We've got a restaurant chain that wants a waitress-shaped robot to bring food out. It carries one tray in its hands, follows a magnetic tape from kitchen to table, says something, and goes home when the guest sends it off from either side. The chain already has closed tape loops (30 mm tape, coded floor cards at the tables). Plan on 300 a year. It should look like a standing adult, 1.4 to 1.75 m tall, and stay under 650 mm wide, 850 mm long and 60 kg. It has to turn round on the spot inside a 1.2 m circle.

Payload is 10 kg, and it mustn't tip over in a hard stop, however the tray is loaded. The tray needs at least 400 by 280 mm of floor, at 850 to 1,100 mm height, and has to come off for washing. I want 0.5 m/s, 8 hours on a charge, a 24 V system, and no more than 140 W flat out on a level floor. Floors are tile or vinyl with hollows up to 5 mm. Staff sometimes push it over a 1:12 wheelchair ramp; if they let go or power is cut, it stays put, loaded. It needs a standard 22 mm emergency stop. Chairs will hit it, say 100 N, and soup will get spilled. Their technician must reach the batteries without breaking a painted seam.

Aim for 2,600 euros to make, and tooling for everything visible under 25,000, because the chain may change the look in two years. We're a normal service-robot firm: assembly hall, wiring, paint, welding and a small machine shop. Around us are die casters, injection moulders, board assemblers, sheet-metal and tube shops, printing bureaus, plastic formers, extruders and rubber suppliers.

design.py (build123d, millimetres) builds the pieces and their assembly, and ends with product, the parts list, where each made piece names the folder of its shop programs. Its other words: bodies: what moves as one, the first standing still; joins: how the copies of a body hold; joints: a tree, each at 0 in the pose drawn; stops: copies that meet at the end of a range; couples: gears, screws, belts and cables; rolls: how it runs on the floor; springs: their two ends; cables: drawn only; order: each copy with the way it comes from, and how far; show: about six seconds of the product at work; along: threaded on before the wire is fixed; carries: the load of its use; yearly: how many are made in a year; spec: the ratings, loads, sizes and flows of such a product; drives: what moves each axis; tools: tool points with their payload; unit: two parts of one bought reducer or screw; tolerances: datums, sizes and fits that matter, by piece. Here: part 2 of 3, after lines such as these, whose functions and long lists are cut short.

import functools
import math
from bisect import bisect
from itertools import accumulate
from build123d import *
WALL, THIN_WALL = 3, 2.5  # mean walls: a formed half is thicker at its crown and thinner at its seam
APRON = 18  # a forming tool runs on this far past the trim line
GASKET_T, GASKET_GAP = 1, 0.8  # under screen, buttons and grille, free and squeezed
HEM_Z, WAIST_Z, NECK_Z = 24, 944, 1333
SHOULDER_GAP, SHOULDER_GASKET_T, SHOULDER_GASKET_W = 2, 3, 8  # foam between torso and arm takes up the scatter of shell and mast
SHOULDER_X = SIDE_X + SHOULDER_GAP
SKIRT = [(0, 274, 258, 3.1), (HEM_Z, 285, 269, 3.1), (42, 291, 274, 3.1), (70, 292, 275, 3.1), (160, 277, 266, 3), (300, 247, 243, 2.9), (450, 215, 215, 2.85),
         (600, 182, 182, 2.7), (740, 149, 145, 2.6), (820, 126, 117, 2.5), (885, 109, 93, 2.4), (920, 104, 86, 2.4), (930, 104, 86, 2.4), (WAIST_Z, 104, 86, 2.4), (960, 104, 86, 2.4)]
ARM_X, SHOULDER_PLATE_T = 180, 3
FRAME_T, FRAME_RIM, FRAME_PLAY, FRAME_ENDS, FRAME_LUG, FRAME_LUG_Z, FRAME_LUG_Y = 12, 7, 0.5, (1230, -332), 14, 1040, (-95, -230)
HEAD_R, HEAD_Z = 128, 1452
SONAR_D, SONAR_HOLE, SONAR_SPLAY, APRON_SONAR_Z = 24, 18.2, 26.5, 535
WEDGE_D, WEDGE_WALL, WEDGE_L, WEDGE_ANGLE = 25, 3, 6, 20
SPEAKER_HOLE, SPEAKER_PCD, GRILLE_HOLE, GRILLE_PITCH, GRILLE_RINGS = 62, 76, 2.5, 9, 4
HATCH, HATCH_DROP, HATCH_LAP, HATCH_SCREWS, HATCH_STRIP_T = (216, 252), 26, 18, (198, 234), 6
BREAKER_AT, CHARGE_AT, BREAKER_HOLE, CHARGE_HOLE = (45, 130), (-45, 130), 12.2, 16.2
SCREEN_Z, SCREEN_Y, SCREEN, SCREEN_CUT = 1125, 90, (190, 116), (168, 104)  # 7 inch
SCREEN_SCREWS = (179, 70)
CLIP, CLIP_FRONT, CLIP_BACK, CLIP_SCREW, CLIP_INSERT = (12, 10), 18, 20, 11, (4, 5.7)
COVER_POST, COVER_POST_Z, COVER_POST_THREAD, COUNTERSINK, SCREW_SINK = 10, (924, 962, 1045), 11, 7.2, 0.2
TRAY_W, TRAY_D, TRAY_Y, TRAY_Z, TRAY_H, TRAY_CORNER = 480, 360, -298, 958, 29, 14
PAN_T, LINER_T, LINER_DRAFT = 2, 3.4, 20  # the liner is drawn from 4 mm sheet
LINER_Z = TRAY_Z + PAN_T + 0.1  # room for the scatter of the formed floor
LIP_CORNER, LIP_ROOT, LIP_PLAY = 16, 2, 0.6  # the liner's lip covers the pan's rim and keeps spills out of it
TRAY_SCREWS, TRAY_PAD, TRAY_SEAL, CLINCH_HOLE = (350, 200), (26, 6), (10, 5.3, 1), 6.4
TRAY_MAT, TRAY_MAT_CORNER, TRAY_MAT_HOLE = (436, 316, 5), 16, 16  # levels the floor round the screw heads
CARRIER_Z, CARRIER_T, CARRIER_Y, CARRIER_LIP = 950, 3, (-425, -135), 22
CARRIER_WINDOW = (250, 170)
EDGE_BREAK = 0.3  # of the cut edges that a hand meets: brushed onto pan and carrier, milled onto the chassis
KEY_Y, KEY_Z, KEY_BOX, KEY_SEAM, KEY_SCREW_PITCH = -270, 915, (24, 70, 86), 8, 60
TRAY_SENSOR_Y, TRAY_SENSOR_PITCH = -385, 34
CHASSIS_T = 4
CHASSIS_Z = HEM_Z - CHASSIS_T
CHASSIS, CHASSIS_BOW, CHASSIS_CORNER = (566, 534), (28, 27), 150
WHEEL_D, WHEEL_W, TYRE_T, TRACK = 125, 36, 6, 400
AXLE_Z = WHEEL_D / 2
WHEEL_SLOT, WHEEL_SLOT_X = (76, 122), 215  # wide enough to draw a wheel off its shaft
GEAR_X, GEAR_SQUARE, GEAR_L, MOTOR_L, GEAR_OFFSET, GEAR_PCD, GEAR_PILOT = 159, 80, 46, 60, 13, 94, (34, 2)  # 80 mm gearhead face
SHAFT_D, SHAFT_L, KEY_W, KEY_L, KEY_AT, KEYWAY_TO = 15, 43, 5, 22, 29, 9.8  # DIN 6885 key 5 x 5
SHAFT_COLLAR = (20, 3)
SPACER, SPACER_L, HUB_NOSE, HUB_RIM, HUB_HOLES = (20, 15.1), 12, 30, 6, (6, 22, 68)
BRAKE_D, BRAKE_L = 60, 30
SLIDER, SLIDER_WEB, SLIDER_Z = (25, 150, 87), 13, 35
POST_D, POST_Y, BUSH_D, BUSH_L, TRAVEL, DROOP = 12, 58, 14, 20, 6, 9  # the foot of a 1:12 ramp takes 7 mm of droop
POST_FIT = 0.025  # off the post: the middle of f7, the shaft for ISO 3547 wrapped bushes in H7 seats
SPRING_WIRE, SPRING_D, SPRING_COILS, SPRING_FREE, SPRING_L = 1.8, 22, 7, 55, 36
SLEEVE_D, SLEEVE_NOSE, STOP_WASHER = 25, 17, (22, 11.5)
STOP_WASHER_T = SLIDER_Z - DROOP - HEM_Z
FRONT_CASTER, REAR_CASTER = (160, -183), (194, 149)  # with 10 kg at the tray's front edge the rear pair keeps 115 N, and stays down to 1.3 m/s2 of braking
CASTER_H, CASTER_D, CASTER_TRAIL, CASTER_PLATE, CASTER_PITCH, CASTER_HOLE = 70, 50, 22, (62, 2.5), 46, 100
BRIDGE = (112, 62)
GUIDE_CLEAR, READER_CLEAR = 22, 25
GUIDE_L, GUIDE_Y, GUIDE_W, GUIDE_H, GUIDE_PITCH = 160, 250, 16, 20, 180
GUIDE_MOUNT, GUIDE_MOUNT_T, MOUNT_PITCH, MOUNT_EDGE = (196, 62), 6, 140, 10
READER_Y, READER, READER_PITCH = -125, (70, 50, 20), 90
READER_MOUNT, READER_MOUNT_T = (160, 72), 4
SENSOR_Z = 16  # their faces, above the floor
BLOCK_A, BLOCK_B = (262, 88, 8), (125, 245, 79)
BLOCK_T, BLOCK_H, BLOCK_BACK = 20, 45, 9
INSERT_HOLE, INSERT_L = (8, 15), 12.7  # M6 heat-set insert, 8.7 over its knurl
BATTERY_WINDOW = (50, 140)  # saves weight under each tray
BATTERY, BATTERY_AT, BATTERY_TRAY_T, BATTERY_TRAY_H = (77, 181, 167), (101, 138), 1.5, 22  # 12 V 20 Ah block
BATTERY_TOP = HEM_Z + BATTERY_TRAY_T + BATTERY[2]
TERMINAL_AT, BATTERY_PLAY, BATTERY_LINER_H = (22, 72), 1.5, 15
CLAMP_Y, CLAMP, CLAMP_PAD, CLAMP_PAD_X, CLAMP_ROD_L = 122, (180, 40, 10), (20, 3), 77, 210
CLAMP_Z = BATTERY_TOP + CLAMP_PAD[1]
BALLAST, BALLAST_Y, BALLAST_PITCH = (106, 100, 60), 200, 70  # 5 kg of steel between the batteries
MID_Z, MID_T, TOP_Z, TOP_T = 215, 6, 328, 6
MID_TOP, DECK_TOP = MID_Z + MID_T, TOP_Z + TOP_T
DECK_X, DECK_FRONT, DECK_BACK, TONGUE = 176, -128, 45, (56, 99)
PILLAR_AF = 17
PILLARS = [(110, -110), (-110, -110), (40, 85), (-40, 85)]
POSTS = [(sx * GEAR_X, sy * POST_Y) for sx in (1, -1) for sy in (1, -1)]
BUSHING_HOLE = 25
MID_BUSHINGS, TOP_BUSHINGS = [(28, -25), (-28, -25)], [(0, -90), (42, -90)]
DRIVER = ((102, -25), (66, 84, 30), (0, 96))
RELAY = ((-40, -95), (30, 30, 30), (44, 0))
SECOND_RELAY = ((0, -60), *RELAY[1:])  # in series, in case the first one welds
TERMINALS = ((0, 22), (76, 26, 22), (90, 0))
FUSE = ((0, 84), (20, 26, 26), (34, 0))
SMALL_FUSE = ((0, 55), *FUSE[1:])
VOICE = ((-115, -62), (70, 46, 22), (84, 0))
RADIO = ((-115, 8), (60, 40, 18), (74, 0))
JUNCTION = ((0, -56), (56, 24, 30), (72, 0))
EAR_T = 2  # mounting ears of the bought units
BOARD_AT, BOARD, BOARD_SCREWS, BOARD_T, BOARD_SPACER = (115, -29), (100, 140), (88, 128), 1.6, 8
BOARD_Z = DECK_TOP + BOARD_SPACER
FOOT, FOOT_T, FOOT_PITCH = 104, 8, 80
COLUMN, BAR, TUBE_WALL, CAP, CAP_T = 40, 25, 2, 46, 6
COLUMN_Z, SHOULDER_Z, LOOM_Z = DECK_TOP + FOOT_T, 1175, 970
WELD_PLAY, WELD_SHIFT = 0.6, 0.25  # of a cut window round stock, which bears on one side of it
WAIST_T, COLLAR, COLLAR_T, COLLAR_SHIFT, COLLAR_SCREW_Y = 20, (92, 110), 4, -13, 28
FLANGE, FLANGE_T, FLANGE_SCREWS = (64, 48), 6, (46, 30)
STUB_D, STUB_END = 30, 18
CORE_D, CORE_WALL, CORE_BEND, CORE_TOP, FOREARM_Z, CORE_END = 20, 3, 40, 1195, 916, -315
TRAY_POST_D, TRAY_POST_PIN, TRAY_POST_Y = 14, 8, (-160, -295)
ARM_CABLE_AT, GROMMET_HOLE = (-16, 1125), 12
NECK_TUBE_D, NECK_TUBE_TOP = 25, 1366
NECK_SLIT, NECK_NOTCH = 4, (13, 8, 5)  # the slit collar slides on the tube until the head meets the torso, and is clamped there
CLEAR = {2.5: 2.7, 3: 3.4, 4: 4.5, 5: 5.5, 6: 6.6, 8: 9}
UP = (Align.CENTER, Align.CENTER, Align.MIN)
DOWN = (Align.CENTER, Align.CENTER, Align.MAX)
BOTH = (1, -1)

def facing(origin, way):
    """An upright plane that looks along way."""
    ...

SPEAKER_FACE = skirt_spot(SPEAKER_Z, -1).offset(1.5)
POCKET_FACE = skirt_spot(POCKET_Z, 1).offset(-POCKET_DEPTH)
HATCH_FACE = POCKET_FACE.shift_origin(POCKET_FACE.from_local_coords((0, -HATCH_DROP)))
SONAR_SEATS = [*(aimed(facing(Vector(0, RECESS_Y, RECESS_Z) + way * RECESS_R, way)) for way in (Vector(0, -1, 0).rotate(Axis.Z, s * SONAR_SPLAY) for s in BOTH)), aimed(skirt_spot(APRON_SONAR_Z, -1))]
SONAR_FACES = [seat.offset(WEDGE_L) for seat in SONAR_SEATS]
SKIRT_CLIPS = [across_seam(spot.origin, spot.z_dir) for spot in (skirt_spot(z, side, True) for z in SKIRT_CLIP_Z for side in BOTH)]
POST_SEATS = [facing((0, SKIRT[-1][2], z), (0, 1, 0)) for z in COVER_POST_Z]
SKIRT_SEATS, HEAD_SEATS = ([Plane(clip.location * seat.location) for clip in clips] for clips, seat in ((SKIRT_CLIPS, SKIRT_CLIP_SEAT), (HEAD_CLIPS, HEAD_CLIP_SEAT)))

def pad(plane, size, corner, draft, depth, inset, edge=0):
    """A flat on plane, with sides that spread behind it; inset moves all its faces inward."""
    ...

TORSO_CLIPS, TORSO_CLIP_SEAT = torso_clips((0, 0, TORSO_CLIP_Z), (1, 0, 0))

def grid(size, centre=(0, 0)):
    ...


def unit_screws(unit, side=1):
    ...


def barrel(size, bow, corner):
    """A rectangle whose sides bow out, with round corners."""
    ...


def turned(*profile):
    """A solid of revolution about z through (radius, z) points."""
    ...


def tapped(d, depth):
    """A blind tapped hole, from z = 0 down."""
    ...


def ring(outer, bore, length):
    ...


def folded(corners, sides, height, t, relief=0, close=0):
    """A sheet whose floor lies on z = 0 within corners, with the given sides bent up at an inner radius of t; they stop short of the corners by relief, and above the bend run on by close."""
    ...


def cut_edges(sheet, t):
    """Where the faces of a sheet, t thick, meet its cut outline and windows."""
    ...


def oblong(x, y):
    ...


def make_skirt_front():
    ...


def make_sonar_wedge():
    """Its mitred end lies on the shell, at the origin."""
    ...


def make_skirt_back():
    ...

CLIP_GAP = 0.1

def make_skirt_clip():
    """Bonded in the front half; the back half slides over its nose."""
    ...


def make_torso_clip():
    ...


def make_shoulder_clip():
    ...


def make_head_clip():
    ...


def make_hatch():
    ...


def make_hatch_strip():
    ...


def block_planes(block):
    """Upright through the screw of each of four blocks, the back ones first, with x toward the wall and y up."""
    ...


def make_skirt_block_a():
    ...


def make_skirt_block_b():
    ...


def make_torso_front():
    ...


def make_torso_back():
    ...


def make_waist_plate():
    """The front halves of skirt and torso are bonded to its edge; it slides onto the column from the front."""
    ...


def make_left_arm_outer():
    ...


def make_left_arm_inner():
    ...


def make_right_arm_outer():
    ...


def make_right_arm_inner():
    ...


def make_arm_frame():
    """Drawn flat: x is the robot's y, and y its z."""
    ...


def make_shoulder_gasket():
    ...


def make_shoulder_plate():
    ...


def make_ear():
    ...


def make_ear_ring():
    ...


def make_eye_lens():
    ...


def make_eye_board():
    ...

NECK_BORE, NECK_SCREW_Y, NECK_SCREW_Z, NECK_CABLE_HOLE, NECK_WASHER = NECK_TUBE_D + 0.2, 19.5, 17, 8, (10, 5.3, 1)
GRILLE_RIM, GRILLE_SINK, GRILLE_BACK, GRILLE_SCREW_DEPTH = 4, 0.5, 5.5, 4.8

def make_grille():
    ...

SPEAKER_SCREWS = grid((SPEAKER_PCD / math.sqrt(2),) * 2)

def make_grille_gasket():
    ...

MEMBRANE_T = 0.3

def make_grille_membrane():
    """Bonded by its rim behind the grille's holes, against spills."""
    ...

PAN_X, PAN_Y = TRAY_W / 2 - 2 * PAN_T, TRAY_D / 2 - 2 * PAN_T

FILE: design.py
def tray_body(inset=0, apron=0):
    """The liner filled to its lip; apron draws the lip on, outward and up."""
    high = TRAY_Z + TRAY_H - LINER_Z
    spread, lip = high * math.tan(math.radians(LINER_DRAFT)), high - LINER_T + inset
    with BuildPart() as body:
        add(pad(Plane.XY.reverse(), (2 * (PAN_X - spread), 2 * (PAN_Y - spread)), 20, LINER_DRAFT, lip - inset, inset, edge=8))
        with BuildSketch(Plane.XY.offset(lip)):
            RectangleRounded(TRAY_W + 2 * apron, TRAY_D + 2 * apron, LIP_CORNER + apron)
        extrude(amount=high - lip + apron)
        fillet(next(face for face in body.faces() if face.inner_wires()).inner_wires()[0].edges(), LIP_ROOT + inset)
    return body.part


def make_tray():
    with BuildPart() as tray:
        add(tray_body())
        add(tray_body(LINER_T, APRON), mode=Mode.SUBTRACT)
        with Locations(*grid(TRAY_SCREWS)):
            Hole(CLEAR[5] / 2)
    return tray.part


TRAY_SCREW_SPOTS = grid(TRAY_SCREWS, (0, TRAY_Y))
TRAY_POSTS = [(s * ARM_X, y) for s in BOTH for y in TRAY_POST_Y]
TRAY_SENSOR_SCREWS = [(s * TRAY_SENSOR_PITCH / 2, TRAY_SENSOR_Y) for s in BOTH]
CARRIER_TOP = CARRIER_Z + CARRIER_T
PAD_T = TRAY_Z - CARRIER_TOP


def make_tray_carrier(brushed=True):
    """Its top face is z = 0; the key boxes hang on the tabs of its two lips."""
    front, back = CARRIER_Y
    drop, middle = CARRIER_TOP - KEY_Z + KEY_BOX[2] / 2, (front + back) / 2
    with BuildPart() as carrier:
        add(Pos(0, middle) * Rot(0, 180, 0) * folded(oblong(TRAY_W / 2 - 2 * CARRIER_T, (back - front) / 2), (0, 2), drop, CARRIER_T))
        with BuildSketch(Plane.YZ) as side:
            with Locations((middle, 0)):
                Rectangle(back - front + 20, 2 * CARRIER_LIP)
            with Locations((KEY_Y, 0)):
                RectangleRounded(KEY_BOX[1] - 10, 2 * drop - 4, 5)
            with Locations(*((KEY_Y, KEY_Z - CARRIER_TOP + s * KEY_SCREW_PITCH / 2 - 6) for s in BOTH)):
                Circle(CLEAR[4] / 2, mode=Mode.SUBTRACT)
            with Locations((KEY_Y, FOREARM_Z - CARRIER_TOP)):
                Circle(GROMMET_HOLE / 2, mode=Mode.SUBTRACT)
        extrude(amount=TRAY_W, both=True, mode=Mode.INTERSECT)
        with BuildSketch():
            with Locations((0, middle)):
                RectangleRounded(*CARRIER_WINDOW, 20)
            for spots, d in ((TRAY_SCREW_SPOTS, CLINCH_HOLE), (TRAY_POSTS, CLEAR[6]), (TRAY_SENSOR_SCREWS, CLEAR[4])):
                with Locations(*spots):
                    Circle(d / 2)
        extrude(amount=-CARRIER_T, mode=Mode.SUBTRACT)
        if brushed:
            chamfer(cut_edges(carrier.part, CARRIER_T), EDGE_BREAK)
    return carrier.part


def make_tray_pad():
    return ring(*TRAY_PAD, PAD_T)


def make_tray_mat():
    return plate(RectangleRounded(*TRAY_MAT[:2], TRAY_MAT_CORNER), TRAY_MAT[2], (grid(TRAY_SCREWS), TRAY_MAT_HOLE))


# ================================================================ chassis
BLOCK_PLANES = block_planes(BLOCK_A) + block_planes(BLOCK_B)
BLOCK_SPOTS = [(plane.origin.X, plane.origin.Y) for plane in BLOCK_PLANES]
CASTERS = [(s * x, y) for x, y in (FRONT_CASTER, REAR_CASTER) for s in BOTH]
CASTER_SCREWS = grid((CASTER_PITCH, CASTER_PITCH))
GUIDE_MOUNT_Y = (GUIDE_MOUNT[1] - GUIDE_W) / 2 - GUIDE_Y
GUIDE_SCREWS = [(s * GUIDE_PITCH / 2, -GUIDE_Y) for s in BOTH]
READER_SCREWS = [(s * READER_PITCH / 2, READER_Y) for s in BOTH]
BALLAST_SCREWS = [(s * BALLAST_PITCH / 2, BALLAST_Y) for s in BOTH]
GUIDE_MOUNT_SCREWS, READER_MOUNT_SCREWS = ([(s * MOUNT_PITCH / 2, y) for s in BOTH] for y in (GUIDE_MOUNT_Y + GUIDE_MOUNT[1] / 2 - MOUNT_EDGE, READER_Y))


def make_chassis_plate():
    with BuildPart() as plate:
        with BuildSketch():
            add(barrel(CHASSIS, CHASSIS_BOW, CHASSIS_CORNER))
            with GridLocations(2 * WHEEL_SLOT_X, 1, 2, 1):
                RectangleRounded(*WHEEL_SLOT, 6, mode=Mode.SUBTRACT)
            with Locations((0, -GUIDE_Y)):
                RectangleRounded(GUIDE_L + 2 * GUIDE_CLEAR, GUIDE_W + 2 * GUIDE_CLEAR, 10, mode=Mode.SUBTRACT)
            with Locations((0, READER_Y)):
                RectangleRounded(READER[0] + 2 * READER_CLEAR, READER[1] + 2 * READER_CLEAR, 15, mode=Mode.SUBTRACT)
            with Locations((0, BATTERY_AT[1])), GridLocations(2 * BATTERY_AT[0], 1, 2, 1):
                RectangleRounded(*BATTERY_WINDOW, 15, mode=Mode.SUBTRACT)
            for spots, d in ((CASTERS, CASTER_HOLE), (PILLARS + BALLAST_SCREWS, CLEAR[8]), (POSTS + BLOCK_SPOTS, CLEAR[6]), (GUIDE_MOUNT_SCREWS + READER_MOUNT_SCREWS, 4), ([(0, CLAMP_Y)], 8)):
                with Locations(*spots):
                    Circle(d / 2, mode=Mode.SUBTRACT)
        extrude(amount=CHASSIS_T)
    return plate.part


def make_guide_mount():
    notch = Pos(0, -GUIDE_Y - GUIDE_W / 2) * RectangleRounded(GUIDE_L + 3, 2 * GUIDE_W + 2, 2)
    return plate(Pos(0, GUIDE_MOUNT_Y) * RectangleRounded(*GUIDE_MOUNT, 4) - notch, GUIDE_MOUNT_T, (GUIDE_SCREWS, 4), (GUIDE_MOUNT_SCREWS, CLEAR[4]))


def make_reader_mount():
    outline = RectangleRounded(*READER_MOUNT, 8) - RectangleRounded(READER[0] + 2, READER[1] + 2, 3)
    return plate(Pos(0, READER_Y) * outline, READER_MOUNT_T, (READER_SCREWS + READER_MOUNT_SCREWS, CLEAR[4]))


def make_caster_bridge():
    with BuildPart() as bridge:
        add(folded(oblong(BRIDGE[0] / 2 - 2 * CHASSIS_T, BRIDGE[1] / 2), (0, 2), CASTER_H + CHASSIS_T - HEM_Z, CHASSIS_T))
        with Locations(*CASTER_SCREWS):
            Hole(CLEAR[6] / 2)
    return bridge.part


def make_battery_tray():
    with BuildPart() as tray:
        add(folded(oblong(*(side / 2 + BATTERY_PLAY - BATTERY_TRAY_T for side in BATTERY[:2])), range(4), BATTERY_TRAY_H, BATTERY_TRAY_T, relief=0.5))
    return tray.part


def make_battery_clamp():
    with BuildPart() as clamp:
        with BuildSketch():
            RectangleRounded(*CLAMP[:2], 5)
            Circle(CLEAR[8] / 2, mode=Mode.SUBTRACT)
        extrude(amount=CLAMP[2])
    return clamp.part


def make_ballast_block():
    """Sawn from flat steel and screwed on from below."""
    with BuildPart() as block:
        Box(*BALLAST, align=UP)
        with Locations(Plane.XY.reverse()), GridLocations(BALLAST_PITCH, 1, 2, 1):
            add(tapped(8, PILLAR_THREAD), mode=Mode.SUBTRACT)
    return block.part


def deck_outline(wings):
    """Cut away over the batteries, which lift out of their trays when the back of the skirt is off."""
    half = [(DECK_X - 36, DECK_FRONT), (DECK_X, DECK_FRONT + 26), *([(DECK_X, POST_Y + 16), (DECK_X - 32, POST_Y + 16), (DECK_X - 32, DECK_BACK)] if wings else [(DECK_X, DECK_BACK)]),
            (TONGUE[0], DECK_BACK), TONGUE]
    with BuildSketch() as deck:
        Polygon(*half, *((-x, y) for x, y in reversed(half)), align=None)
        fillet(deck.vertices(), 8)
    return deck.sketch


MID_UNIT_SCREWS = [*unit_screws(DRIVER), *unit_screws(DRIVER, -1), *unit_screws(RELAY), *unit_screws(SECOND_RELAY), *unit_screws(TERMINALS), *unit_screws(FUSE), *unit_screws(SMALL_FUSE)]
TOP_UNIT_SCREWS = [*unit_screws(VOICE), *unit_screws(RADIO)]
BOARD_HOLES = [(s * BOARD_SCREWS[0] / 2, k * BOARD_SCREWS[1] / 2) for s in BOTH for k in (-1, 0, 1)]
BOARD_SCREW_SPOTS = [(BOARD_AT[0] + x, BOARD_AT[1] + y) for x, y in BOARD_HOLES]
FOOT_SCREWS = grid((FOOT_PITCH, FOOT_PITCH))
COLLAR_SCREWS = [*unit_screws(JUNCTION), *((x, COLLAR_SCREW_Y) for x, _ in unit_screws(JUNCTION))]


def plate(outline, t, *holes):
    """A flat piece with groups of round holes (places, diameter)."""
    with BuildPart() as flat:
        with BuildSketch():
            add(outline)
            for spots, d in holes:
                with Locations(*spots):
                    Circle(d / 2, mode=Mode.SUBTRACT)
        extrude(amount=t)
    return flat.part


def make_middle_deck():
    return plate(deck_outline(True), MID_T, (PILLARS, CLEAR[8]), (POSTS, CLEAR[6]), (MID_BUSHINGS, BUSHING_HOLE), (MID_UNIT_SCREWS, 4))


def make_top_deck():
    return plate(deck_outline(False), TOP_T, (PILLARS + FOOT_SCREWS, CLEAR[8]), (TOP_BUSHINGS, BUSHING_HOLE),
                 ([(0, 0)], BUSHING_HOLE), (TOP_UNIT_SCREWS, 4), (BOARD_SCREW_SPOTS, 3))


PILLAR_THREAD, POST_THREAD = 18, 15


def pillar(length):
    with BuildPart() as rod:
        with BuildSketch():
            RegularPolygon(PILLAR_AF / 2, 6, major_radius=False)
        extrude(amount=length)
        with Locations(Plane.XY.offset(length), Plane.XY.reverse()):
            add(tapped(8, PILLAR_THREAD), mode=Mode.SUBTRACT)
    return rod.part


def make_lower_pillar():
    return pillar(MID_Z - HEM_Z)


def make_upper_pillar():
    return pillar(TOP_Z - MID_TOP)


# ================================================================ drive unit
SLIDER_TOP = SLIDER_Z + SLIDER[2]
GEAR_SCREWS = [(y, z + GEAR_OFFSET) for y, z in grid((GEAR_PCD / math.sqrt(2),) * 2)]
HUB_START, HUB_FLOOR = SHAFT_COLLAR[1] + SPACER_L, SHAFT_L + 1
WHEEL_START = TRACK / 2 - GEAR_X - WHEEL_W / 2
HUB_R = WHEEL_D / 2 - TYRE_T
SLIDER_SLOT = GEAR_SQUARE + 2


def make_guide_post():
    length = MID_Z - HEM_Z
    with BuildPart() as post:
        Cylinder((POST_D - POST_FIT) / 2, length, align=UP)
        chamfer(post.edges().filter_by(GeomType.CIRCLE), 0.5)
        with Locations(Plane.XY.offset(length), Plane.XY.reverse()):
            add(tapped(6, POST_THREAD), mode=Mode.SUBTRACT)
    return post.part


def make_motor_slider():
    """Carries the gearmotor up and down two posts; the wheel's axis is x, the gearhead's face x = 0."""
    thick, wide, high = SLIDER
    with BuildPart() as slider:
        with Locations((SLIDER_WEB, 0, SLIDER_Z - AXLE_Z)):
            Box(thick, wide, high, align=(Align.MAX, Align.CENTER, Align.MIN))
        Box(thick, SLIDER_SLOT, 2 * high, align=(Align.MAX, Align.CENTER, Align.CENTER), mode=Mode.SUBTRACT)
        with Locations(Plane.YZ):
            Cylinder(GEAR_PILOT[0] / 2, SLIDER_WEB, align=UP, mode=Mode.SUBTRACT)
            with Locations(*GEAR_SCREWS):
                Cylinder(CLEAR[6] / 2, SLIDER_WEB, align=UP, mode=Mode.SUBTRACT)
        for s in BOTH:
            with Locations((0, s * POST_Y, SLIDER_Z - AXLE_Z)):
                add(turned((0, 0), (BUSH_D / 2 + 0.5, 0), (BUSH_D / 2, 0.5), (BUSH_D / 2, high - 0.5), (BUSH_D / 2 + 0.5, high), (0, high)), mode=Mode.SUBTRACT)
    return slider.part


def make_stop_washer():
    return ring(*STOP_WASHER, STOP_WASHER_T)


def make_spring():
    return ring(SPRING_D, SPRING_D - 2 * SPRING_WIRE, SPRING_L)


SLEEVE_L, SLEEVE_SEAT, SLEEVE_BORE = MID_Z - SLIDER_TOP - TRAVEL, SPRING_L - TRAVEL, POST_D + 0.2


def make_spring_sleeve():
    """The spring's upper seat; its nose guides the spring and stops the slider."""
    bore, nose, r = SLEEVE_BORE / 2, SLEEVE_NOSE / 2, SLEEVE_D / 2
    return turned((bore, 0), (nose - 0.5, 0), (nose, 0.5), (nose, SLEEVE_SEAT), (r, SLEEVE_SEAT), (r, SLEEVE_L), (bore, SLEEVE_L))


def make_wheel_spacer():
    return ring(*SPACER, SPACER_L)


def make_wheel_hub():
    bore, nose, end, rim = SHAFT_D / 2, HUB_NOSE / 2, WHEEL_START + WHEEL_W, HUB_R - HUB_RIM
    count, d, circle = HUB_HOLES
    with BuildPart() as hub:
        add(turned((bore, HUB_START + 0.5), (bore + 0.5, HUB_START), (nose - 1, HUB_START), (nose, HUB_START + 1), (nose, WHEEL_START), (HUB_R, WHEEL_START), (HUB_R, end),
                   (rim + 1, end), (rim, end - 1), (rim, HUB_FLOOR), (bore, HUB_FLOOR)))
        Box(KEYWAY_TO, KEY_W, 2 * end, align=(Align.MIN, Align.CENTER, Align.MIN), mode=Mode.SUBTRACT)
        with PolarLocations(circle / 2, count, 30):
            Cylinder(d / 2, end, align=UP, mode=Mode.SUBTRACT)
    return hub.part


def make_tyre():
    with BuildPart() as tyre:
        with Locations((0, 0, WHEEL_START)):
            add(ring(WHEEL_D, 2 * HUB_R, WHEEL_W))
        fillet(tyre.edges().filter_by(GeomType.CIRCLE).group_by(SortBy.RADIUS)[-1], 4)
    return tyre.part


# ================================================================ mast and arm cores
BAR_END = SHOULDER_X - FLANGE_T
CAP_Z = SHOULDER_Z - BAR / 2 - CAP_T
COLUMN_L = CAP_Z - COLUMN_Z
COVER_POST_L = SKIRT[-1][2] - WALL - COLUMN / 2 - CLIP_GAP
NECK_TUBE_Z = SHOULDER_Z + BAR / 2
WAIST_PLATE_Z = WAIST_Z - WAIST_T / 2
DOWELS = [(s * FLANGE_SCREWS[0] / 2, 0) for s in BOTH]
DOWEL_D, DOWEL_PRESS, DOWEL_SLIP, DOWEL_SLOT = 5, 4.97, 5.05, 6  # one dowel locates the arm in a hole, the other clocks it in a slot
STUB_L = ARM_X + STUB_END - SHOULDER_X - FLANGE_T
TRAY_POST_L = CARRIER_Z - FOREARM_Z - CORE_D / 2


def make_column_foot():
    return plate(RectangleRounded(FOOT, FOOT, 10), FOOT_T, (FOOT_SCREWS, 8), ([(0, 0)], BUSHING_HOLE + 2))


def box_tube(side, length):
    with BuildPart() as tube:
        with BuildSketch():
            RectangleRounded(side, side, 2 * TUBE_WALL)
            RectangleRounded(side - 2 * TUBE_WALL, side - 2 * TUBE_WALL, TUBE_WALL, mode=Mode.SUBTRACT)
        extrude(amount=length)
    return tube.part


def make_column():
    with BuildPart() as column:
        add(box_tube(COLUMN, COLUMN_L))
        with Locations(facing((0, 0, LOOM_Z - COLUMN_Z), (0, -1, 0))):
            Cylinder(BUSHING_HOLE / 2, COLUMN, align=UP, mode=Mode.SUBTRACT)
    return column.part


def make_column_cap():
    """Gives the shoulder bar two long welds, against the tray's moment."""
    return plate(RectangleRounded(CAP, CAP, 6), CAP_T)


def make_cover_post():
    with BuildPart() as post:
        Box(COVER_POST, COVER_POST, COVER_POST_L, align=UP)
        with Locations((0, 0, COVER_POST_L)):
            add(tapped(4, COVER_POST_THREAD), mode=Mode.SUBTRACT)
    return post.part


def make_waist_collar():
    window = Pos(0, WELD_SHIFT) * RectangleRounded(COLUMN + WELD_PLAY, COLUMN + WELD_PLAY, 2 * TUBE_WALL)
    return plate(Pos(0, COLLAR_SHIFT) * RectangleRounded(*COLLAR, 10) - window, COLLAR_T, (COLLAR_SCREWS, 4))


VENT_D = 6  # lets the welded hollows breathe


def make_shoulder_bar():
    return box_tube(BAR, 2 * BAR_END)


def make_bar_flange():
    outline = RectangleRounded(*FLANGE, 8) - Pos(DOWELS[1]) * SlotOverall(DOWEL_SLOT, DOWEL_SLIP)
    return plate(outline, FLANGE_T, (grid(FLANGE_SCREWS), CLEAR[6]), (DOWELS[:1], DOWEL_SLIP), ([(0, 0)], VENT_D))


def make_arm_flange():
    return plate(RectangleRounded(*FLANGE, 8), FLANGE_T, (grid(FLANGE_SCREWS), 6), (DOWELS, DOWEL_PRESS))


def make_neck_tube():
    return ring(NECK_TUBE_D, NECK_TUBE_D - 2 * TUBE_WALL, NECK_TUBE_TOP - NECK_TUBE_Z)


STUB_HOLE = CORE_D + 0.2


def make_shoulder_stub():
    with BuildPart() as stub:
        add(ring(STUB_D, STUB_D - 2 * TUBE_WALL, STUB_L))
        with Locations(facing((0, 0, STUB_L - STUB_END), (0, 1, 0))):
            Cylinder(STUB_HOLE / 2, 2 * STUB_D, mode=Mode.SUBTRACT)
    return stub.part


def make_arm_core():
    with BuildPart() as core:
        with BuildLine():
            FilletPolyline((0, 0, CORE_TOP), (0, 0, FOREARM_Z), (0, CORE_END, FOREARM_Z), radius=CORE_BEND)
        with BuildSketch(Plane.XY.offset(CORE_TOP)):
            Circle(CORE_D / 2)
            Circle(CORE_D / 2 - CORE_WALL, mode=Mode.SUBTRACT)
        sweep()
        with Locations(*((0, y, FOREARM_Z) for y in TRAY_POST_Y)):
            Cylinder(TRAY_POST_PIN / 2, 2 * CORE_D, mode=Mode.SUBTRACT)
    return core.part


def make_tray_post():
    pin, r = TRAY_POST_PIN / 2 - 0.05, TRAY_POST_D / 2
    with BuildPart() as post:
        add(turned((0, -CORE_D), (pin - 0.5, -CORE_D), (pin, 0.5 - CORE_D), (pin, 0), (r, 0), (r, TRAY_POST_L - 0.5), (r - 0.5, TRAY_POST_L), (0, TRAY_POST_L)))
        with Locations((0, 0, TRAY_POST_L)):
            add(tapped(6, POST_THREAD), mode=Mode.SUBTRACT)
    return post.part


def make_main_board():
    return plate(RectangleRounded(*BOARD, 3), BOARD_T, (BOARD_HOLES, 3.2))


# ================================================================ bought parts
def screw(d, length, head, high, key, domed):
    """Its head bears on z = 0."""
    r, tip = head / 2, 0.6 if d > 4 else 0.12 * d
    crown = [(r, 0.15 * high), (0.9 * r, 0.4 * high), (0.7 * r, 0.75 * high), (0.42 * r, high)] if domed else [(r, 0.9 * high), (0.9 * r, high)]
    with BuildPart() as piece:
        add(turned((0, -length), (d / 2 - tip, -length), (d / 2, tip - length), (d / 2, 0), (r, 0), *crown, (0, high)))
        with BuildSketch(Plane.XY.offset(high)):
            RegularPolygon(key / 2, 6, major_radius=False)
        extrude(amount=-0.55 * high, mode=Mode.SUBTRACT)
    return piece.part


HEX_KEY = {4: (2.5, 3), 5: (3, 4), 6: (4, 5), 8: (5, 6)}


def button_screw(d, length):  # ISO 7380
    return screw(d, length, 1.9 * d if d < 6 else 1.75 * d, 0.55 * d, HEX_KEY[d][0], True)


def cap_screw(d, length):  # ISO 4762
    return screw(d, length, {6: 10, 8: 13}[d], d, HEX_KEY[d][1], False)


def pan_screw(d, length):  # ISO 7045
    return screw(d, length, *{2.5: (5, 2.1), 3: (5.6, 2.4)}[d], 0.6 * d, False)


def make_skirt_screw():  # ISO 4017 M6 x 16; a flat spanner reaches it under the hem
    with BuildPart() as piece:
        add(turned((0, -16), (2.4, -16), (3, -15.4), (3, 0), (0, 0)))
        with BuildSketch():
            RegularPolygon(10 / 2, 6, major_radius=False)
        extrude(amount=4)
    return piece.part


def make_cover_screw():  # ISO 10642 M3 x 10
    with BuildPart() as piece:
        add(turned((0, -10), (1.2, -10), (1.5, -9.7), (1.5, -1.86), (3.36, 0), (0, 0)))
        with BuildSketch():
            RegularPolygon(1, 6, major_radius=False)
        extrude(amount=-1.1, mode=Mode.SUBTRACT)
    return piece.part


def rod(d, length):
    with BuildPart() as piece:
        Cylinder(d / 2, length, align=DOWN)
        chamfer(piece.edges().filter_by(GeomType.CIRCLE), 0.5)
    return piece.part


def nut(d, across, high, collar=0):
    with BuildPart() as piece:
        with BuildSketch():
            RegularPolygon(across / 2, 6, major_radius=False)
        extrude(amount=high)
        if collar:
            Cylinder(0.47 * across, high + collar, align=UP)
        Hole(d / 2)
    return piece.part


def make_wing_nut():
    with BuildPart() as piece:
        Cone(8, 6.4, 10.4, align=UP)
        with BuildSketch(Plane.XZ):
            for s in BOTH:
                Polygon(*[(s * x, z) for x, z in ((5, 2), (15.6, 10.4), (20, 18.4), (13.6, 20.8), (5, 10.4))][::s], align=None)
        extrude(amount=1.6, both=True)
        Hole(4)
    return piece.part


def heat_insert(d, hole, length):
    with BuildPart() as piece:
        Cylinder(hole / 2, length, align=DOWN)
        Hole(d / 2)
    return piece.part


def make_tray_nut():  # self-clinching, M5
    return turned((2.5, -0.9), (CLINCH_HOLE / 2, -0.9), (CLINCH_HOLE / 2, 0), (8.7 / 2, 0), (8.7 / 2, 2), (2.5, 2))


def make_dowel():
    with BuildPart() as piece:
        Cylinder(DOWEL_D / 2, 2 * FLANGE_T, align=UP)
        chamfer(piece.edges().filter_by(GeomType.CIRCLE), 0.5)
    return piece.part


# The gearmotor is built along z, its gearhead's face at z = 0 and its motor toward -z
GEAR_THREAD, ROTOR_D = 16, 38
GEAR_HOLES = [(z, y) for y, z in GEAR_SCREWS]


def make_gearhead():
    with BuildPart() as case:
        with BuildSketch():
            with Locations((GEAR_OFFSET, 0)):
                RectangleRounded(GEAR_SQUARE, GEAR_SQUARE, 7)
        extrude(amount=-GEAR_L)
        Cylinder(GEAR_PILOT[0] / 2 - 0.02, GEAR_PILOT[1], align=UP)
        Cylinder(SHAFT_COLLAR[0] / 2 + 0.05, 2 * GEAR_L, mode=Mode.SUBTRACT)
        with Locations((GEAR_OFFSET, 0, -GEAR_L)):
            Cylinder(30, GEAR_L / 2, align=UP, mode=Mode.SUBTRACT)
        with Locations(*GEAR_HOLES):
            Cylinder(6 / 2, GEAR_THREAD, align=DOWN, mode=Mode.SUBTRACT)
    return case.part


def make_gearhead_shaft():
    r, collar, shoulder = SHAFT_D / 2 - 0.01, SHAFT_COLLAR[0] / 2, SHAFT_COLLAR[1]
    with BuildPart() as shaft:
        add(turned((0, 6 - GEAR_L), (r, 6 - GEAR_L), (r, -GEAR_L / 2), (collar, -GEAR_L / 2), (collar, shoulder), (r, shoulder), (r, SHAFT_L - 0.5), (r - 0.5, SHAFT_L), (0, SHAFT_L)))
        with Locations((0, 0, SHAFT_L)):
            Cylinder(6 / 2, GEAR_THREAD, align=DOWN, mode=Mode.SUBTRACT)
        add(make_shaft_key(), mode=Mode.SUBTRACT)
    return shaft.part


def make_shaft_key():
    with BuildPart() as key:
        with BuildSketch(Plane.YZ.offset(SHAFT_D / 2 - 3)):
            with Locations((0, KEY_AT)):
                SlotOverall(KEY_L, KEY_W, rotation=90)
        extrude(amount=KEY_W)
    return key.part


def make_motor():
    with BuildPart() as motor:
        with BuildSketch():
            RectangleRounded(GEAR_SQUARE, GEAR_SQUARE, 7)
        extrude(amount=-10)
        Cylinder(GEAR_SQUARE / 2 - 3, MOTOR_L, align=DOWN)
        fillet(motor.edges().group_by(Axis.Z)[0], 4)
        Cylinder(8.05 / 2, MOTOR_L, align=DOWN, mode=Mode.SUBTRACT)
        with Locations((0, 0, -11)):
            Cylinder(ROTOR_D / 2 + 0.5, MOTOR_L - 24, align=DOWN, mode=Mode.SUBTRACT)
    return motor.part


def make_motor_brake():
    """On the motor's tail; springs close it whenever its coil has no current."""
    with BuildPart() as brake:
        Cylinder(BRAKE_D / 2, BRAKE_L, align=DOWN)
        fillet(brake.edges().group_by(Axis.Z)[0], 3)
        Cylinder(8.2 / 2, BRAKE_L - 4, align=DOWN, mode=Mode.SUBTRACT)
    return brake.part


def make_motor_rotor():
    r, tail = ROTOR_D / 2, 6 - MOTOR_L - BRAKE_L
    return turned((0, tail), (4, tail), (4, 13.2 - MOTOR_L), (r, 13.2 - MOTOR_L), (r, -11.2), (4, -11.2), (4, 2), (5, 2), (5, 18), (0, 18))


def make_caster_plate():
    side, t = CASTER_PLATE
    with BuildPart() as top:
        with BuildSketch():
            RectangleRounded(side, side, 7)
            with Locations(*CASTER_SCREWS):
                Circle(CLEAR[6] / 2, mode=Mode.SUBTRACT)
        extrude(amount=-t)
        Cylinder(20, 6, align=DOWN)
        Cylinder(5, 14, align=DOWN)
        with Locations((0, 0, -14)):
            Cylinder(9, 2, align=DOWN)
    return top.part


CASTER_DROP = CASTER_H - CASTER_D / 2


def make_caster_fork():
    with BuildPart() as fork:
        with BuildSketch(Plane.YZ):
            with Locations((CASTER_TRAIL, -CASTER_DROP)):
                Circle(8)
            Polygon((-16, -12), (CASTER_TRAIL - 6, -CASTER_DROP - 5), (CASTER_TRAIL + 8, -CASTER_DROP), (16, -12), align=None)
        extrude(amount=13.5, both=True)
        Box(22, 100, 2 * CASTER_H, mode=Mode.SUBTRACT)
        with Locations((0, 0, -6.1)):
            Cylinder(22, 7.8, align=DOWN)
        Cylinder(5.05, 14, align=DOWN, mode=Mode.SUBTRACT)
        with Locations((0, CASTER_TRAIL, -CASTER_DROP)):
            Cylinder(4, 30, rotation=(0, 90, 0))
    return fork.part


def make_caster_wheel():
    with BuildPart() as wheel:
        Cylinder(CASTER_D / 2, 20)
        fillet(wheel.edges().filter_by(GeomType.CIRCLE), 4)
        Cylinder(8, 21.6)
        Hole(4.04)
    return wheel.part


def make_battery():
    with BuildPart() as block:
        Box(*BATTERY, align=UP)
        fillet(block.edges(), 2)
        with Locations(*((s * TERMINAL_AT[0], TERMINAL_AT[1], BATTERY[2]) for s in BOTH)):
            Cylinder(6, 4, align=UP)
    return block.part


def make_battery_liner():
    """Foam tape round the inside of a tray, as the battery squeezes it; it takes up the scatter of the case."""
    with BuildPart() as liner:
        with BuildSketch():
            Rectangle(*(side + 2 * BATTERY_PLAY for side in BATTERY[:2]))
            Rectangle(*BATTERY[:2], mode=Mode.SUBTRACT)
        extrude(amount=-BATTERY_LINER_H)
    return liner.part


def make_terminal_boot():
    bore = 11.5 / 2  # 4 % under the terminal
    return turned((bore, 0), (8, 0), (8, 9), (4, 14), (2.2, 14), (2.2, 12), (bore, 8))


def boxed(unit, low=0):
    """A bought unit in its case, with two ears for M4 screws on z = 0; low is how far it hangs below them."""
    _, size, pitch = unit
    with BuildPart() as case:
        with Locations((0, 0, -low)):
            Box(*size, align=UP)
        fillet(case.edges().filter_by(Axis.Z), 2)
        with BuildSketch():
            SlotCenterToCenter(max(pitch), 12, rotation=90 if pitch[1] else 0)
            with Locations(*((s * pitch[0] / 2, s * pitch[1] / 2) for s in BOTH)):
                Circle(CLEAR[4] / 2, mode=Mode.SUBTRACT)
        extrude(amount=EAR_T)
    return case.part


def make_motor_driver():
    wide, long, high = DRIVER[1]
    with BuildPart() as driver:
        add(boxed(DRIVER))
        with Locations((0, 0, high)), GridLocations(6, 1, 7, 1):
            Box(3.5, long, 8, align=DOWN, mode=Mode.SUBTRACT)
    return driver.part


def make_terminal_block():
    _, wide, high = TERMINALS[1]
    with BuildPart() as block:
        add(boxed(TERMINALS))
        with Locations((0, 0, high)), GridLocations(14, 14, 5, 2):
            Cylinder(3.5, 3, align=DOWN, mode=Mode.SUBTRACT)
    return block.part


def make_guide_sensor():
    """Its nose shows under the hem."""
    with BuildPart() as sensor:
        low = HEM_Z + GUIDE_MOUNT_T - SENSOR_Z
        add(boxed((None, (GUIDE_L, GUIDE_W, GUIDE_H), (GUIDE_PITCH, 0)), low))
        with Locations((0, -GUIDE_W / 2, -low)):
            Box(GUIDE_L - 4, GUIDE_W + 6, 7, align=UP)
    return sensor.part


def make_sonar():
    r, body = SONAR_D / 2, 18 / 2  # M18 x 1 barrel
    return turned((0, -22), (body - 1, -22), (body, -21), (body, 0), (r, 0), (r, 1.5), (r - 2, 3), (7, 3), (7, 2.5), (0, 2.5))


def make_speaker():
    with BuildPart() as speaker:
        add(turned((0, -32), (20, -32), (20, -18), (14, -18), (SPEAKER_HOLE / 2, -1), (42, -1), (42, 0), (SPEAKER_HOLE / 2 - 2, 0), (9, -13), (0, -10)))
        with PolarLocations(SPEAKER_PCD / 2, 4, 45):
            Hole(CLEAR[3] / 2)
    return speaker.part


def make_touch_screen():
    with BuildPart() as screen:
        with BuildSketch():
            RectangleRounded(*SCREEN, 6)
        extrude(amount=8)
        chamfer(screen.edges().group_by(Axis.Z)[-1], 2)
        with Locations(*grid(SCREEN_SCREWS)):
            Cylinder(3 / 2, 6.5, align=UP, mode=Mode.SUBTRACT)
        with Locations((0, 0, 8)):
            Box(155, 87, 1.5, align=DOWN, mode=Mode.SUBTRACT)
        with BuildSketch():
            RectangleRounded(SCREEN_CUT[0] - 0.4, SCREEN_CUT[1] - 0.4, 5)
        extrude(amount=-30)
    return screen.part


def panel_part(thread, length, *front):
    """A button or socket whose threaded body passes through a panel at z = 0."""
    return turned((0, -length), (thread / 2 - 1.5, -length), (thread / 2 - 1.5, -14), (thread / 2, -14), (thread / 2, 0), *front)


def make_stop_button():
    return panel_part(22, 42, (15, 0), (15, 8), (10, 9), (10, 15), (20, 16), (20, 22), (14, 26), (0, 27))


def make_power_button():
    return panel_part(19, 34, (11, 0), (11, 1), (10, 2), (8, 2), (8, 1.5), (0, 1.5))


def make_charge_socket():
    return panel_part(16, 20, (9.5, 0), (9.5, 2), (8, 2), (8, 7), (6.5, 7), (6.5, -3), (0, -3))


def make_breaker():
    """Goes through the panel from inside; z = 0 is the panel's outer face."""
    with BuildPart() as breaker:
        with Locations((0, 0, -WALL)):
            Box(16, 30, 34, align=DOWN)
            Cylinder(12 / 2, 10, align=UP)
            Cylinder(4, 17, align=UP)
    return breaker.part


KEY_SCREWS = [(0, s * KEY_SCREW_PITCH / 2 - 6) for s in BOTH]


def make_key_box():
    thick, wide, high = KEY_BOX
    with BuildPart() as box:
        with BuildSketch():
            RectangleRounded(wide, high, 4)
        extrude(amount=thick)
        chamfer(box.edges().group_by(Axis.Z)[-1], 2)
        with BuildSketch(Plane.XY.offset(thick)):
            RectangleRounded(wide - 12, high - 12, 3)
            Circle(14, mode=Mode.SUBTRACT)
        extrude(amount=-0.8, mode=Mode.SUBTRACT)
        with BuildSketch(Plane.XY.offset(KEY_SEAM)):
            Rectangle(2 * wide, 2 * high)
            RectangleRounded(wide - 1, high - 1, 3.5, mode=Mode.SUBTRACT)
        extrude(amount=0.6, mode=Mode.SUBTRACT)
        with Locations(*KEY_SCREWS):
            Cylinder(4 / 2, 10, align=UP, mode=Mode.SUBTRACT)
    return box.part


def make_tray_sensor():
    with BuildPart() as sensor:
        add(boxed((None, (20, 24, 24), (TRAY_SENSOR_PITCH, 0))))
        with Locations(facing((0, -12, 15), (0, -1, 0))):
            Cylinder(7, 3, align=UP)
    return sensor.part


def cable_bushing(hole, length):
    r = hole / 2
    return turned((r - 2, -length), (r - 0.5, -length), (r, 1 - length), (r, 0), (r + 2, 0), (r + 2, 1.5), (r - 1, 1.5), (r - 2, 0.5))


# ================================================================ places
def at(x, y, z, way=(0, 0, 1)):
    """The place of a piece whose z points along way."""
    return Plane((x, y, z), z_dir=way).location if tuple(way) != (0, 0, 1) else Location((x, y, z))


def on(plane, x=0, y=0, z=0, flip=False):
    return plane.location * Location((x, y, z), (0, 180 if flip else 0, 0))


BELOW = (0, 0, -1)
SIDES = [Rot(0, 0, 0), Rot(0, 0, 180)]
# Along each wheel's axis, from the gearhead's face outward, with x up
AXLES = [Plane((s * GEAR_X, 0, AXLE_Z), x_dir=(0, 0, 1), z_dir=(s, 0, 0)) for s in BOTH]
SHOULDERS = [facing((s * SHOULDER_X, 0, SHOULDER_Z), (s, 0, 0)) for s in BOTH]

KEY_FACES = [facing((s * TRAY_W / 2, KEY_Y, KEY_Z), (s, 0, 0)) for s in BOTH]
JUNCTION_Z = WAIST_PLATE_Z + WAIST_T
SEAL_Z = (GASKET_GAP - GASKET_T) / 2
SONAR_BACKS = [seat.offset(-(WALL + bow) / math.cos(math.radians(WEDGE_ANGLE))) for seat, bow in zip(SONAR_SEATS, (0.3, 0.3, 0.1))]  # the wall is curved behind each
HEAD = Pos(0, 0, HEAD_Z)
NECK_SEATS = [facing((s * NECK_NOTCH[0], NECK_SCREW_Y, NECK_Z + NECK_SCREW_Z), (s, 0, 0)) for s in BOTH]
POLES = [(s * BATTERY_AT[0] + k * TERMINAL_AT[0], BATTERY_AT[1] + TERMINAL_AT[1]) for s in BOTH for k in BOTH]

if __name__ == "__main__":
    slider, gearhead, gear_shaft, motor, rotor, shaft_key = make_motor_slider(), make_gearhead(), make_gearhead_shaft(), make_motor(), make_motor_rotor(), make_shaft_key()
    hub, tyre, spacer, post, spring, sleeve = make_wheel_hub(), make_tyre(), make_wheel_spacer(), make_guide_post(), make_spring(), make_spring_sleeve()
    bridge, caster_plate, caster_fork, caster_wheel = make_caster_bridge(), make_caster_plate(), make_caster_fork(), make_caster_wheel()
    battery, battery_tray, lower_pillar, upper_pillar = make_battery(), make_battery_tray(), make_lower_pillar(), make_upper_pillar()
    brake, driver, bushing, sonar, wedge, insert = make_motor_brake(), make_motor_driver(), cable_bushing(BUSHING_HOLE, 8), make_sonar(), make_sonar_wedge(), heat_insert(6, INSERT_HOLE[0], INSERT_L)
    arm_frame, shoulder_gasket, ear_ring, flank_clip, shoulder_clip = make_arm_frame(), make_shoulder_gasket(), make_ear_ring(), make_torso_clip(), make_shoulder_clip()
    bar_flange, arm_flange, stub, core, tray_post, dowel = make_bar_flange(), make_arm_flange(), make_shoulder_stub(), make_arm_core(), make_tray_post(), make_dowel()
    block_a, block_b, strip, shoulder_plate = make_skirt_block_a(), make_skirt_block_b(), make_hatch_strip(), make_shoulder_plate()
    ear, lens, eye_board, key_box, tray_pad = make_ear(), make_eye_lens(), make_eye_board(), make_key_box(), make_tray_pad()
    bush, stop_washer, wheel_washer, board_spacer = ring(BUSH_D, POST_D + 0.05, BUSH_L), make_stop_washer(), ring(25, 6.4, 2), ring(6, 3.2, BOARD_SPACER)
    skirt_screw, tray_seal, tray_nut, neck_washer, relay = make_skirt_screw(), ring(*TRAY_SEAL), make_tray_nut(), ring(*NECK_WASHER), boxed(RELAY)
    m4x8, m4x10, m4x12, m4x25, m5x18, m6x16, m8x20 = (button_screw(*size) for size in ((4, 8), (4, 10), (4, 12), (4, 25), (5, 18), (6, 16), (8, 20)))
    cap_m6x12, cap_m6x25, cap_m8x16, m2x8, m3x8, m3x16 = cap_screw(6, 12), cap_screw(6, 25), cap_screw(8, 16), pan_screw(2.5, 8), pan_screw(3, 8), pan_screw(3, 16)
    stud, m4_nut, m5_nut, m6_nut, sonar_nut = rod(8, 30), nut(4, 7, 3.2, 1.8), nut(5, 8, 4.7, 1.5), nut(6, 10, 5.2, 1.8), nut(18, 22, 3)
    skirt_clip, head_clip, clip_insert, cover_post, cover_screw = make_skirt_clip(), make_head_clip(), heat_insert(3, *CLIP_INSERT), make_cover_post(), make_cover_screw()
    liner, boot, clamp_pad, grommet = make_battery_liner(), make_terminal_boot(), Cone(0.42 * CLAMP_PAD[0], CLAMP_PAD[0] / 2, CLAMP_PAD[1], align=DOWN), cable_bushing(GROMMET_HOLE, CARRIER_T)
    assembly = Compound(children=[
        at(0, 0, CHASSIS_Z) * make_chassis_plate(),  # Chassis plate-1
        *[at(x, y, CASTER_H + CHASSIS_T) * Rot(180, 0, 90 * (y > 0)) * bridge for x, y in CASTERS],  # Caster bridge
        *[at(s * BATTERY_AT[0], BATTERY_AT[1], HEM_Z) * battery_tray for s in BOTH],  # Battery tray
        *[at(x, y, CASTER_H) * caster_plate for x, y in CASTERS],  # Caster plate
        *[at(x, y, CASTER_H) * caster_fork for x, y in CASTERS],  # Caster fork
        *[at(x, y + CASTER_TRAIL, CASTER_D / 2, (1, 0, 0)) * caster_wheel for x, y in CASTERS],  # Caster wheel
        *[at(x + dx, y + dy, CASTER_H - CASTER_PLATE[1], BELOW) * m6x16 for x, y in CASTERS for dx, dy in CASTER_SCREWS],  # Caster screw
        *[at(x + dx, y + dy, CASTER_H + CHASSIS_T) * m6_nut for x, y in CASTERS for dx, dy in CASTER_SCREWS],  # Caster nut
        at(0, 0, HEM_Z) * make_guide_mount(),  # Guide mount-1
        at(0, -GUIDE_Y, HEM_Z + GUIDE_MOUNT_T) * make_guide_sensor(),  # Guide sensor-1
        *[at(x, y, HEM_Z + GUIDE_MOUNT_T) * m4x10 for x, y in GUIDE_MOUNT_SCREWS],  # Mount screw
        *[at(x, y, HEM_Z + GUIDE_MOUNT_T + EAR_T) * m4x8 for x, y in GUIDE_SCREWS],  # Sensor screw
        at(0, 0, HEM_Z) * make_reader_mount(),  # Reader mount-1
        at(0, READER_Y, HEM_Z + READER_MOUNT_T) * boxed((None, READER, (READER_PITCH, 0)), low=HEM_Z + READER_MOUNT_T - SENSOR_Z),  # Card reader-1
        *[at(x, y, HEM_Z + READER_MOUNT_T) * m4x8 for x, y in READER_MOUNT_SCREWS],  # Sensor screw
        *[at(x, y, HEM_Z + READER_MOUNT_T + EAR_T) * m4x12 for x, y in READER_SCREWS],  # Reader screw
        *[at(x, y, HEM_Z, BELOW) * m4_nut for x, y in READER_SCREWS],  # Reader nut
        at(0, BALLAST_Y, HEM_Z) * make_ballast_block(),  # Ballast block-1
        *[at(x, y, CHASSIS_Z, BELOW) * m8x20 for x, y in BALLAST_SCREWS],  # Ballast screw
        *[at(x, y, HEM_Z) * post for x, y in POSTS],  # Guide post
        *[at(x, y, z, way) * m6x16 for z, way in ((CHASSIS_Z, BELOW), (MID_TOP, (0, 0, 1))) for x, y in POSTS],  # Post screw
        *[at(x, y, HEM_Z) * stop_washer for x, y in POSTS],  # Stop washer
        *[side * at(GEAR_X, 0, AXLE_Z) * slider for side in SIDES],  # Motor slider
        *[at(x, y, z) * bush for x, y in POSTS for z in (SLIDER_Z + 1, SLIDER_TOP - BUSH_L - 1)],  # Guide bush
        *[on(axle) * gearhead for axle in AXLES],  # Gearhead
        *[on(axle) * gear_shaft for axle in AXLES],  # Gearhead shaft
        *[on(axle, GEAR_OFFSET, 0, -GEAR_L) * motor for axle in AXLES],  # Motor
        *[on(axle, GEAR_OFFSET, 0, -GEAR_L) * rotor for axle in AXLES],  # Motor rotor
        *[on(axle, GEAR_OFFSET, 0, -GEAR_L - MOTOR_L) * brake for axle in AXLES],  # Motor brake
        *[on(axle, x, y, SLIDER_WEB) * cap_m6x25 for axle in AXLES for x, y in GEAR_HOLES],  # Gearhead screw
        *[on(axle, z=SHAFT_COLLAR[1]) * spacer for axle in AXLES],  # Wheel spacer
        *[on(axle) * shaft_key for axle in AXLES],  # Shaft key
        *[on(axle) * hub for axle in AXLES],  # Wheel hub
        *[on(axle) * tyre for axle in AXLES],  # Tyre
        *[on(axle, z=HUB_FLOOR) * wheel_washer for axle in AXLES],  # Wheel washer
        *[on(axle, z=HUB_FLOOR + 2) * m6x16 for axle in AXLES],  # Wheel screw
        *[at(x, y, SLIDER_TOP) * spring for x, y in POSTS],  # Spring
        *[at(x, y, SLIDER_TOP + TRAVEL) * sleeve for x, y in POSTS],  # Spring sleeve
        *[at(s * BATTERY_AT[0], BATTERY_AT[1], HEM_Z + BATTERY_TRAY_H) * liner for s in BOTH],  # Battery liner
        *[at(s * BATTERY_AT[0], BATTERY_AT[1], HEM_Z + BATTERY_TRAY_T) * battery for s in BOTH],  # Battery
        *[at(x, y, BATTERY_TOP) * boot for x, y in POLES],  # Terminal boot
        at(0, CLAMP_Y, CHASSIS_Z - 8 + CLAMP_ROD_L) * rod(8, CLAMP_ROD_L),  # Clamp rod-1
        at(0, CLAMP_Y, CHASSIS_Z, BELOW) * nut(8, 13, 6.8),  # Clamp lock nut-1
        at(0, CLAMP_Y, CLAMP_Z) * make_battery_clamp(),  # Battery clamp-1
        *[at(s * CLAMP_PAD_X, CLAMP_Y, CLAMP_Z) * clamp_pad for s in BOTH],  # Clamp pad
        at(0, CLAMP_Y, CLAMP_Z + CLAMP[2]) * make_wing_nut(),  # Wing nut-1
        *[at(x, y, HEM_Z) * lower_pillar for x, y in PILLARS],  # Lower pillar
        *[at(x, y, MID_TOP) * upper_pillar for x, y in PILLARS],  # Upper pillar
        *[at(x, y, MID_Z + MID_T / 2 + 15) * stud for x, y in PILLARS],  # Pillar stud
        *[at(x, y, z, way) * m8x20 for z, way in ((CHASSIS_Z, BELOW), (DECK_TOP, (0, 0, 1))) for x, y in PILLARS],  # Pillar screw
        at(0, 0, MID_Z) * make_middle_deck(),  # Middle deck-1
        at(0, 0, TOP_Z) * make_top_deck(),  # Top deck-1
        *[at(x, y, z) * bushing for spots, z in ((MID_BUSHINGS, MID_TOP), (TOP_BUSHINGS, DECK_TOP)) for x, y in spots],  # Cable bushing
        *[place * bushing for place in (at(0, 0, TOP_Z, BELOW), at(0, -COLUMN / 2, LOOM_Z, (0, -1, 0)))],  # Cable bushing
        *[at(s * DRIVER[0][0], DRIVER[0][1], MID_TOP) * driver for s in BOTH],  # Motor driver
        *[at(*unit[0], MID_TOP) * relay for unit in (RELAY, SECOND_RELAY)],  # Relay
        at(*TERMINALS[0], MID_TOP) * make_terminal_block(),  # Terminal block-1
        at(*FUSE[0], MID_TOP) * boxed(FUSE),  # Fuse holder-1
        at(*SMALL_FUSE[0], MID_TOP) * boxed(SMALL_FUSE),  # Small fuse holder-1
        at(*VOICE[0], DECK_TOP) * boxed(VOICE),  # Voice module-1
        at(*RADIO[0], DECK_TOP) * boxed(RADIO),  # Radio module-1
        *[at(x, y, z + EAR_T) * m4x8 for spots, z in ((MID_UNIT_SCREWS, MID_TOP), (TOP_UNIT_SCREWS, DECK_TOP)) for x, y in spots],  # Deck screw
        *[at(x, y, DECK_TOP) * board_spacer for x, y in BOARD_SCREW_SPOTS],  # Board spacer
        at(*BOARD_AT, BOARD_Z) * make_main_board(),  # Main board-1
        *[at(x, y, BOARD_Z + BOARD_T) * m3x16 for x, y in BOARD_SCREW_SPOTS],  # Board screw
        at(0, 0, DECK_TOP) * make_column_foot(),  # Column foot-1
        *[at(x, y, TOP_Z, BELOW) * cap_m8x16 for x, y in FOOT_SCREWS],  # Foot screw
        at(0, 0, COLUMN_Z) * make_column(),  # Column-1
        at(0, 0, WAIST_PLATE_Z - COLLAR_T) * make_waist_collar(),  # Waist collar-1
        *[on(seat, z=COLUMN / 2 - seat.origin.Y) * cover_post for seat in POST_SEATS],  # Cover post
        at(0, 0, CAP_Z) * make_column_cap(),  # Column cap-1
        on(SHOULDERS[0], z=-FLANGE_T - 2 * BAR_END) * make_shoulder_bar(),  # Shoulder bar-1
        *[on(shoulder, z=-FLANGE_T) * bar_flange for shoulder in SHOULDERS],  # Bar flange
        at(0, 0, NECK_TUBE_Z) * make_neck_tube(),  # Neck tube-1
        at(0, 0, WAIST_PLATE_Z) * make_waist_plate(),  # Waist plate-1
        at(*JUNCTION[0], JUNCTION_Z) * boxed(JUNCTION),  # Loom plug-1
        *[at(x, y, JUNCTION_Z + EAR_T * (y < 0)) * m4x25 for x, y in COLLAR_SCREWS],  # Waist screw
        *[on(shoulder) * arm_flange for shoulder in SHOULDERS],  # Arm flange
        *[on(shoulder, x, y, -FLANGE_T) * dowel for shoulder in SHOULDERS for x, y in DOWELS],  # Dowel
        *[on(shoulder, x, y, -FLANGE_T, flip=True) * cap_m6x12 for shoulder in SHOULDERS for x, y in grid(FLANGE_SCREWS)],  # Shoulder screw
        *[on(shoulder, z=FLANGE_T) * stub for shoulder in SHOULDERS],  # Shoulder stub
        *[at(s * ARM_X, 0, 0) * core for s in BOTH],  # Arm core
        *[at(x, y, FOREARM_Z + CORE_D / 2) * tray_post for x, y in TRAY_POSTS],  # Tray post
        *[on(SHOULDERS[0], z=z) * shoulder_plate for z in (0, -2 * SHOULDER_X - SHOULDER_PLATE_T)],  # Shoulder plate
        *[on(shoulder, z=-SHOULDER_GASKET_T) * shoulder_gasket for shoulder in SHOULDERS],  # Shoulder gasket
        *[at(s * SHOULDER_X, *ARM_CABLE_AT, (-s, 0, 0)) * grommet for s in BOTH],  # Shoulder bushing
        *[on(Plane.YZ, z=s * ARM_X - FRAME_T / 2) * arm_frame for s in BOTH],  # Arm frame
        at(ARM_X, 0, 0) * make_left_arm_inner(),  # Left arm inner-1
        at(ARM_X, 0, 0) * make_left_arm_outer(),  # Left arm outer-1
        at(-ARM_X, 0, 0) * make_right_arm_inner(),  # Right arm inner-1
        at(-ARM_X, 0, 0) * make_right_arm_outer(),  # Right arm outer-1
        at(0, 0, 0) * make_skirt_front(),  # Skirt front-1
        at(0, 0, 0) * make_skirt_back(),  # Skirt back-1
        *[on(plane, z=-BLOCK_T / 2) * block_a for plane in block_planes(BLOCK_A)],  # Skirt block A
        *[on(plane, z=-BLOCK_T / 2) * block_b for plane in block_planes(BLOCK_B)],  # Skirt block B
        *[at(x, y, HEM_Z, BELOW) * insert for x, y in BLOCK_SPOTS],  # Insert
        *[at(x, y, CHASSIS_Z, BELOW) * skirt_screw for x, y in BLOCK_SPOTS],  # Skirt screw
        *[on(face) * sonar for face in SONAR_FACES],  # Sonar
        *[on(face, flip=face in SONAR_BACKS) * wedge for face in SONAR_SEATS + SONAR_BACKS],  # Sonar wedge
        *[on(face, z=-WEDGE_L, flip=True) * sonar_nut for face in SONAR_BACKS],  # Sonar nut
        *[on(clip, z=-CLIP[1] / 2) * skirt_clip for clip in SKIRT_CLIPS],  # Skirt clip
        *[on(seat, z=-WALL - 0.5) * clip_insert for seat in SKIRT_SEATS],  # Clip insert
        *[on(seat, z=-SCREW_SINK) * cover_screw for seat in SKIRT_SEATS],  # Cover screw
        *[on(seat) * m4x12 for seat in POST_SEATS],  # Back screw
        on(SPEAKER_FACE, z=SEAL_Z) * make_grille_gasket(),  # Grille gasket-1
        on(SPEAKER_FACE, z=GASKET_GAP) * make_grille(),  # Grille-1
        on(SPEAKER_FACE, z=GASKET_GAP + GRILLE_BACK - MEMBRANE_T) * make_grille_membrane(),  # Grille membrane-1
        on(SPEAKER_FACE, z=-WALL) * make_speaker(),  # Speaker-1
        *[on(SPEAKER_FACE, x, y, -WALL - 1, flip=True) * m3x8 for x, y in SPEAKER_SCREWS],  # Speaker screw
        *[on(HATCH_FACE, s * HATCH_SCREWS[0] / 2, 0, -WALL - HATCH_STRIP_T) * strip for s in BOTH],  # Hatch strip
        on(HATCH_FACE) * make_hatch(),  # Hatch-1
        *[on(HATCH_FACE, x, y, WALL) * m4x12 for x, y in grid(HATCH_SCREWS)],  # Hatch screw
        on(POCKET_FACE, *BREAKER_AT) * make_breaker(),  # Breaker-1
        on(POCKET_FACE, *BREAKER_AT) * nut(12, 15, 3),  # Breaker nut-1
        on(POCKET_FACE, *CHARGE_AT) * make_charge_socket(),  # Charge socket-1
        on(POCKET_FACE, *CHARGE_AT, -WALL, flip=True) * nut(16, 19, 3),  # Socket nut-1
        at(0, 0, 0) * make_torso_front(),  # Torso front-1
        at(0, 0, 0) * make_torso_back(),  # Torso back-1
        *[on(clip, z=-CLIP[1] / 2) * flank_clip for clip in TORSO_CLIPS],  # Torso clip
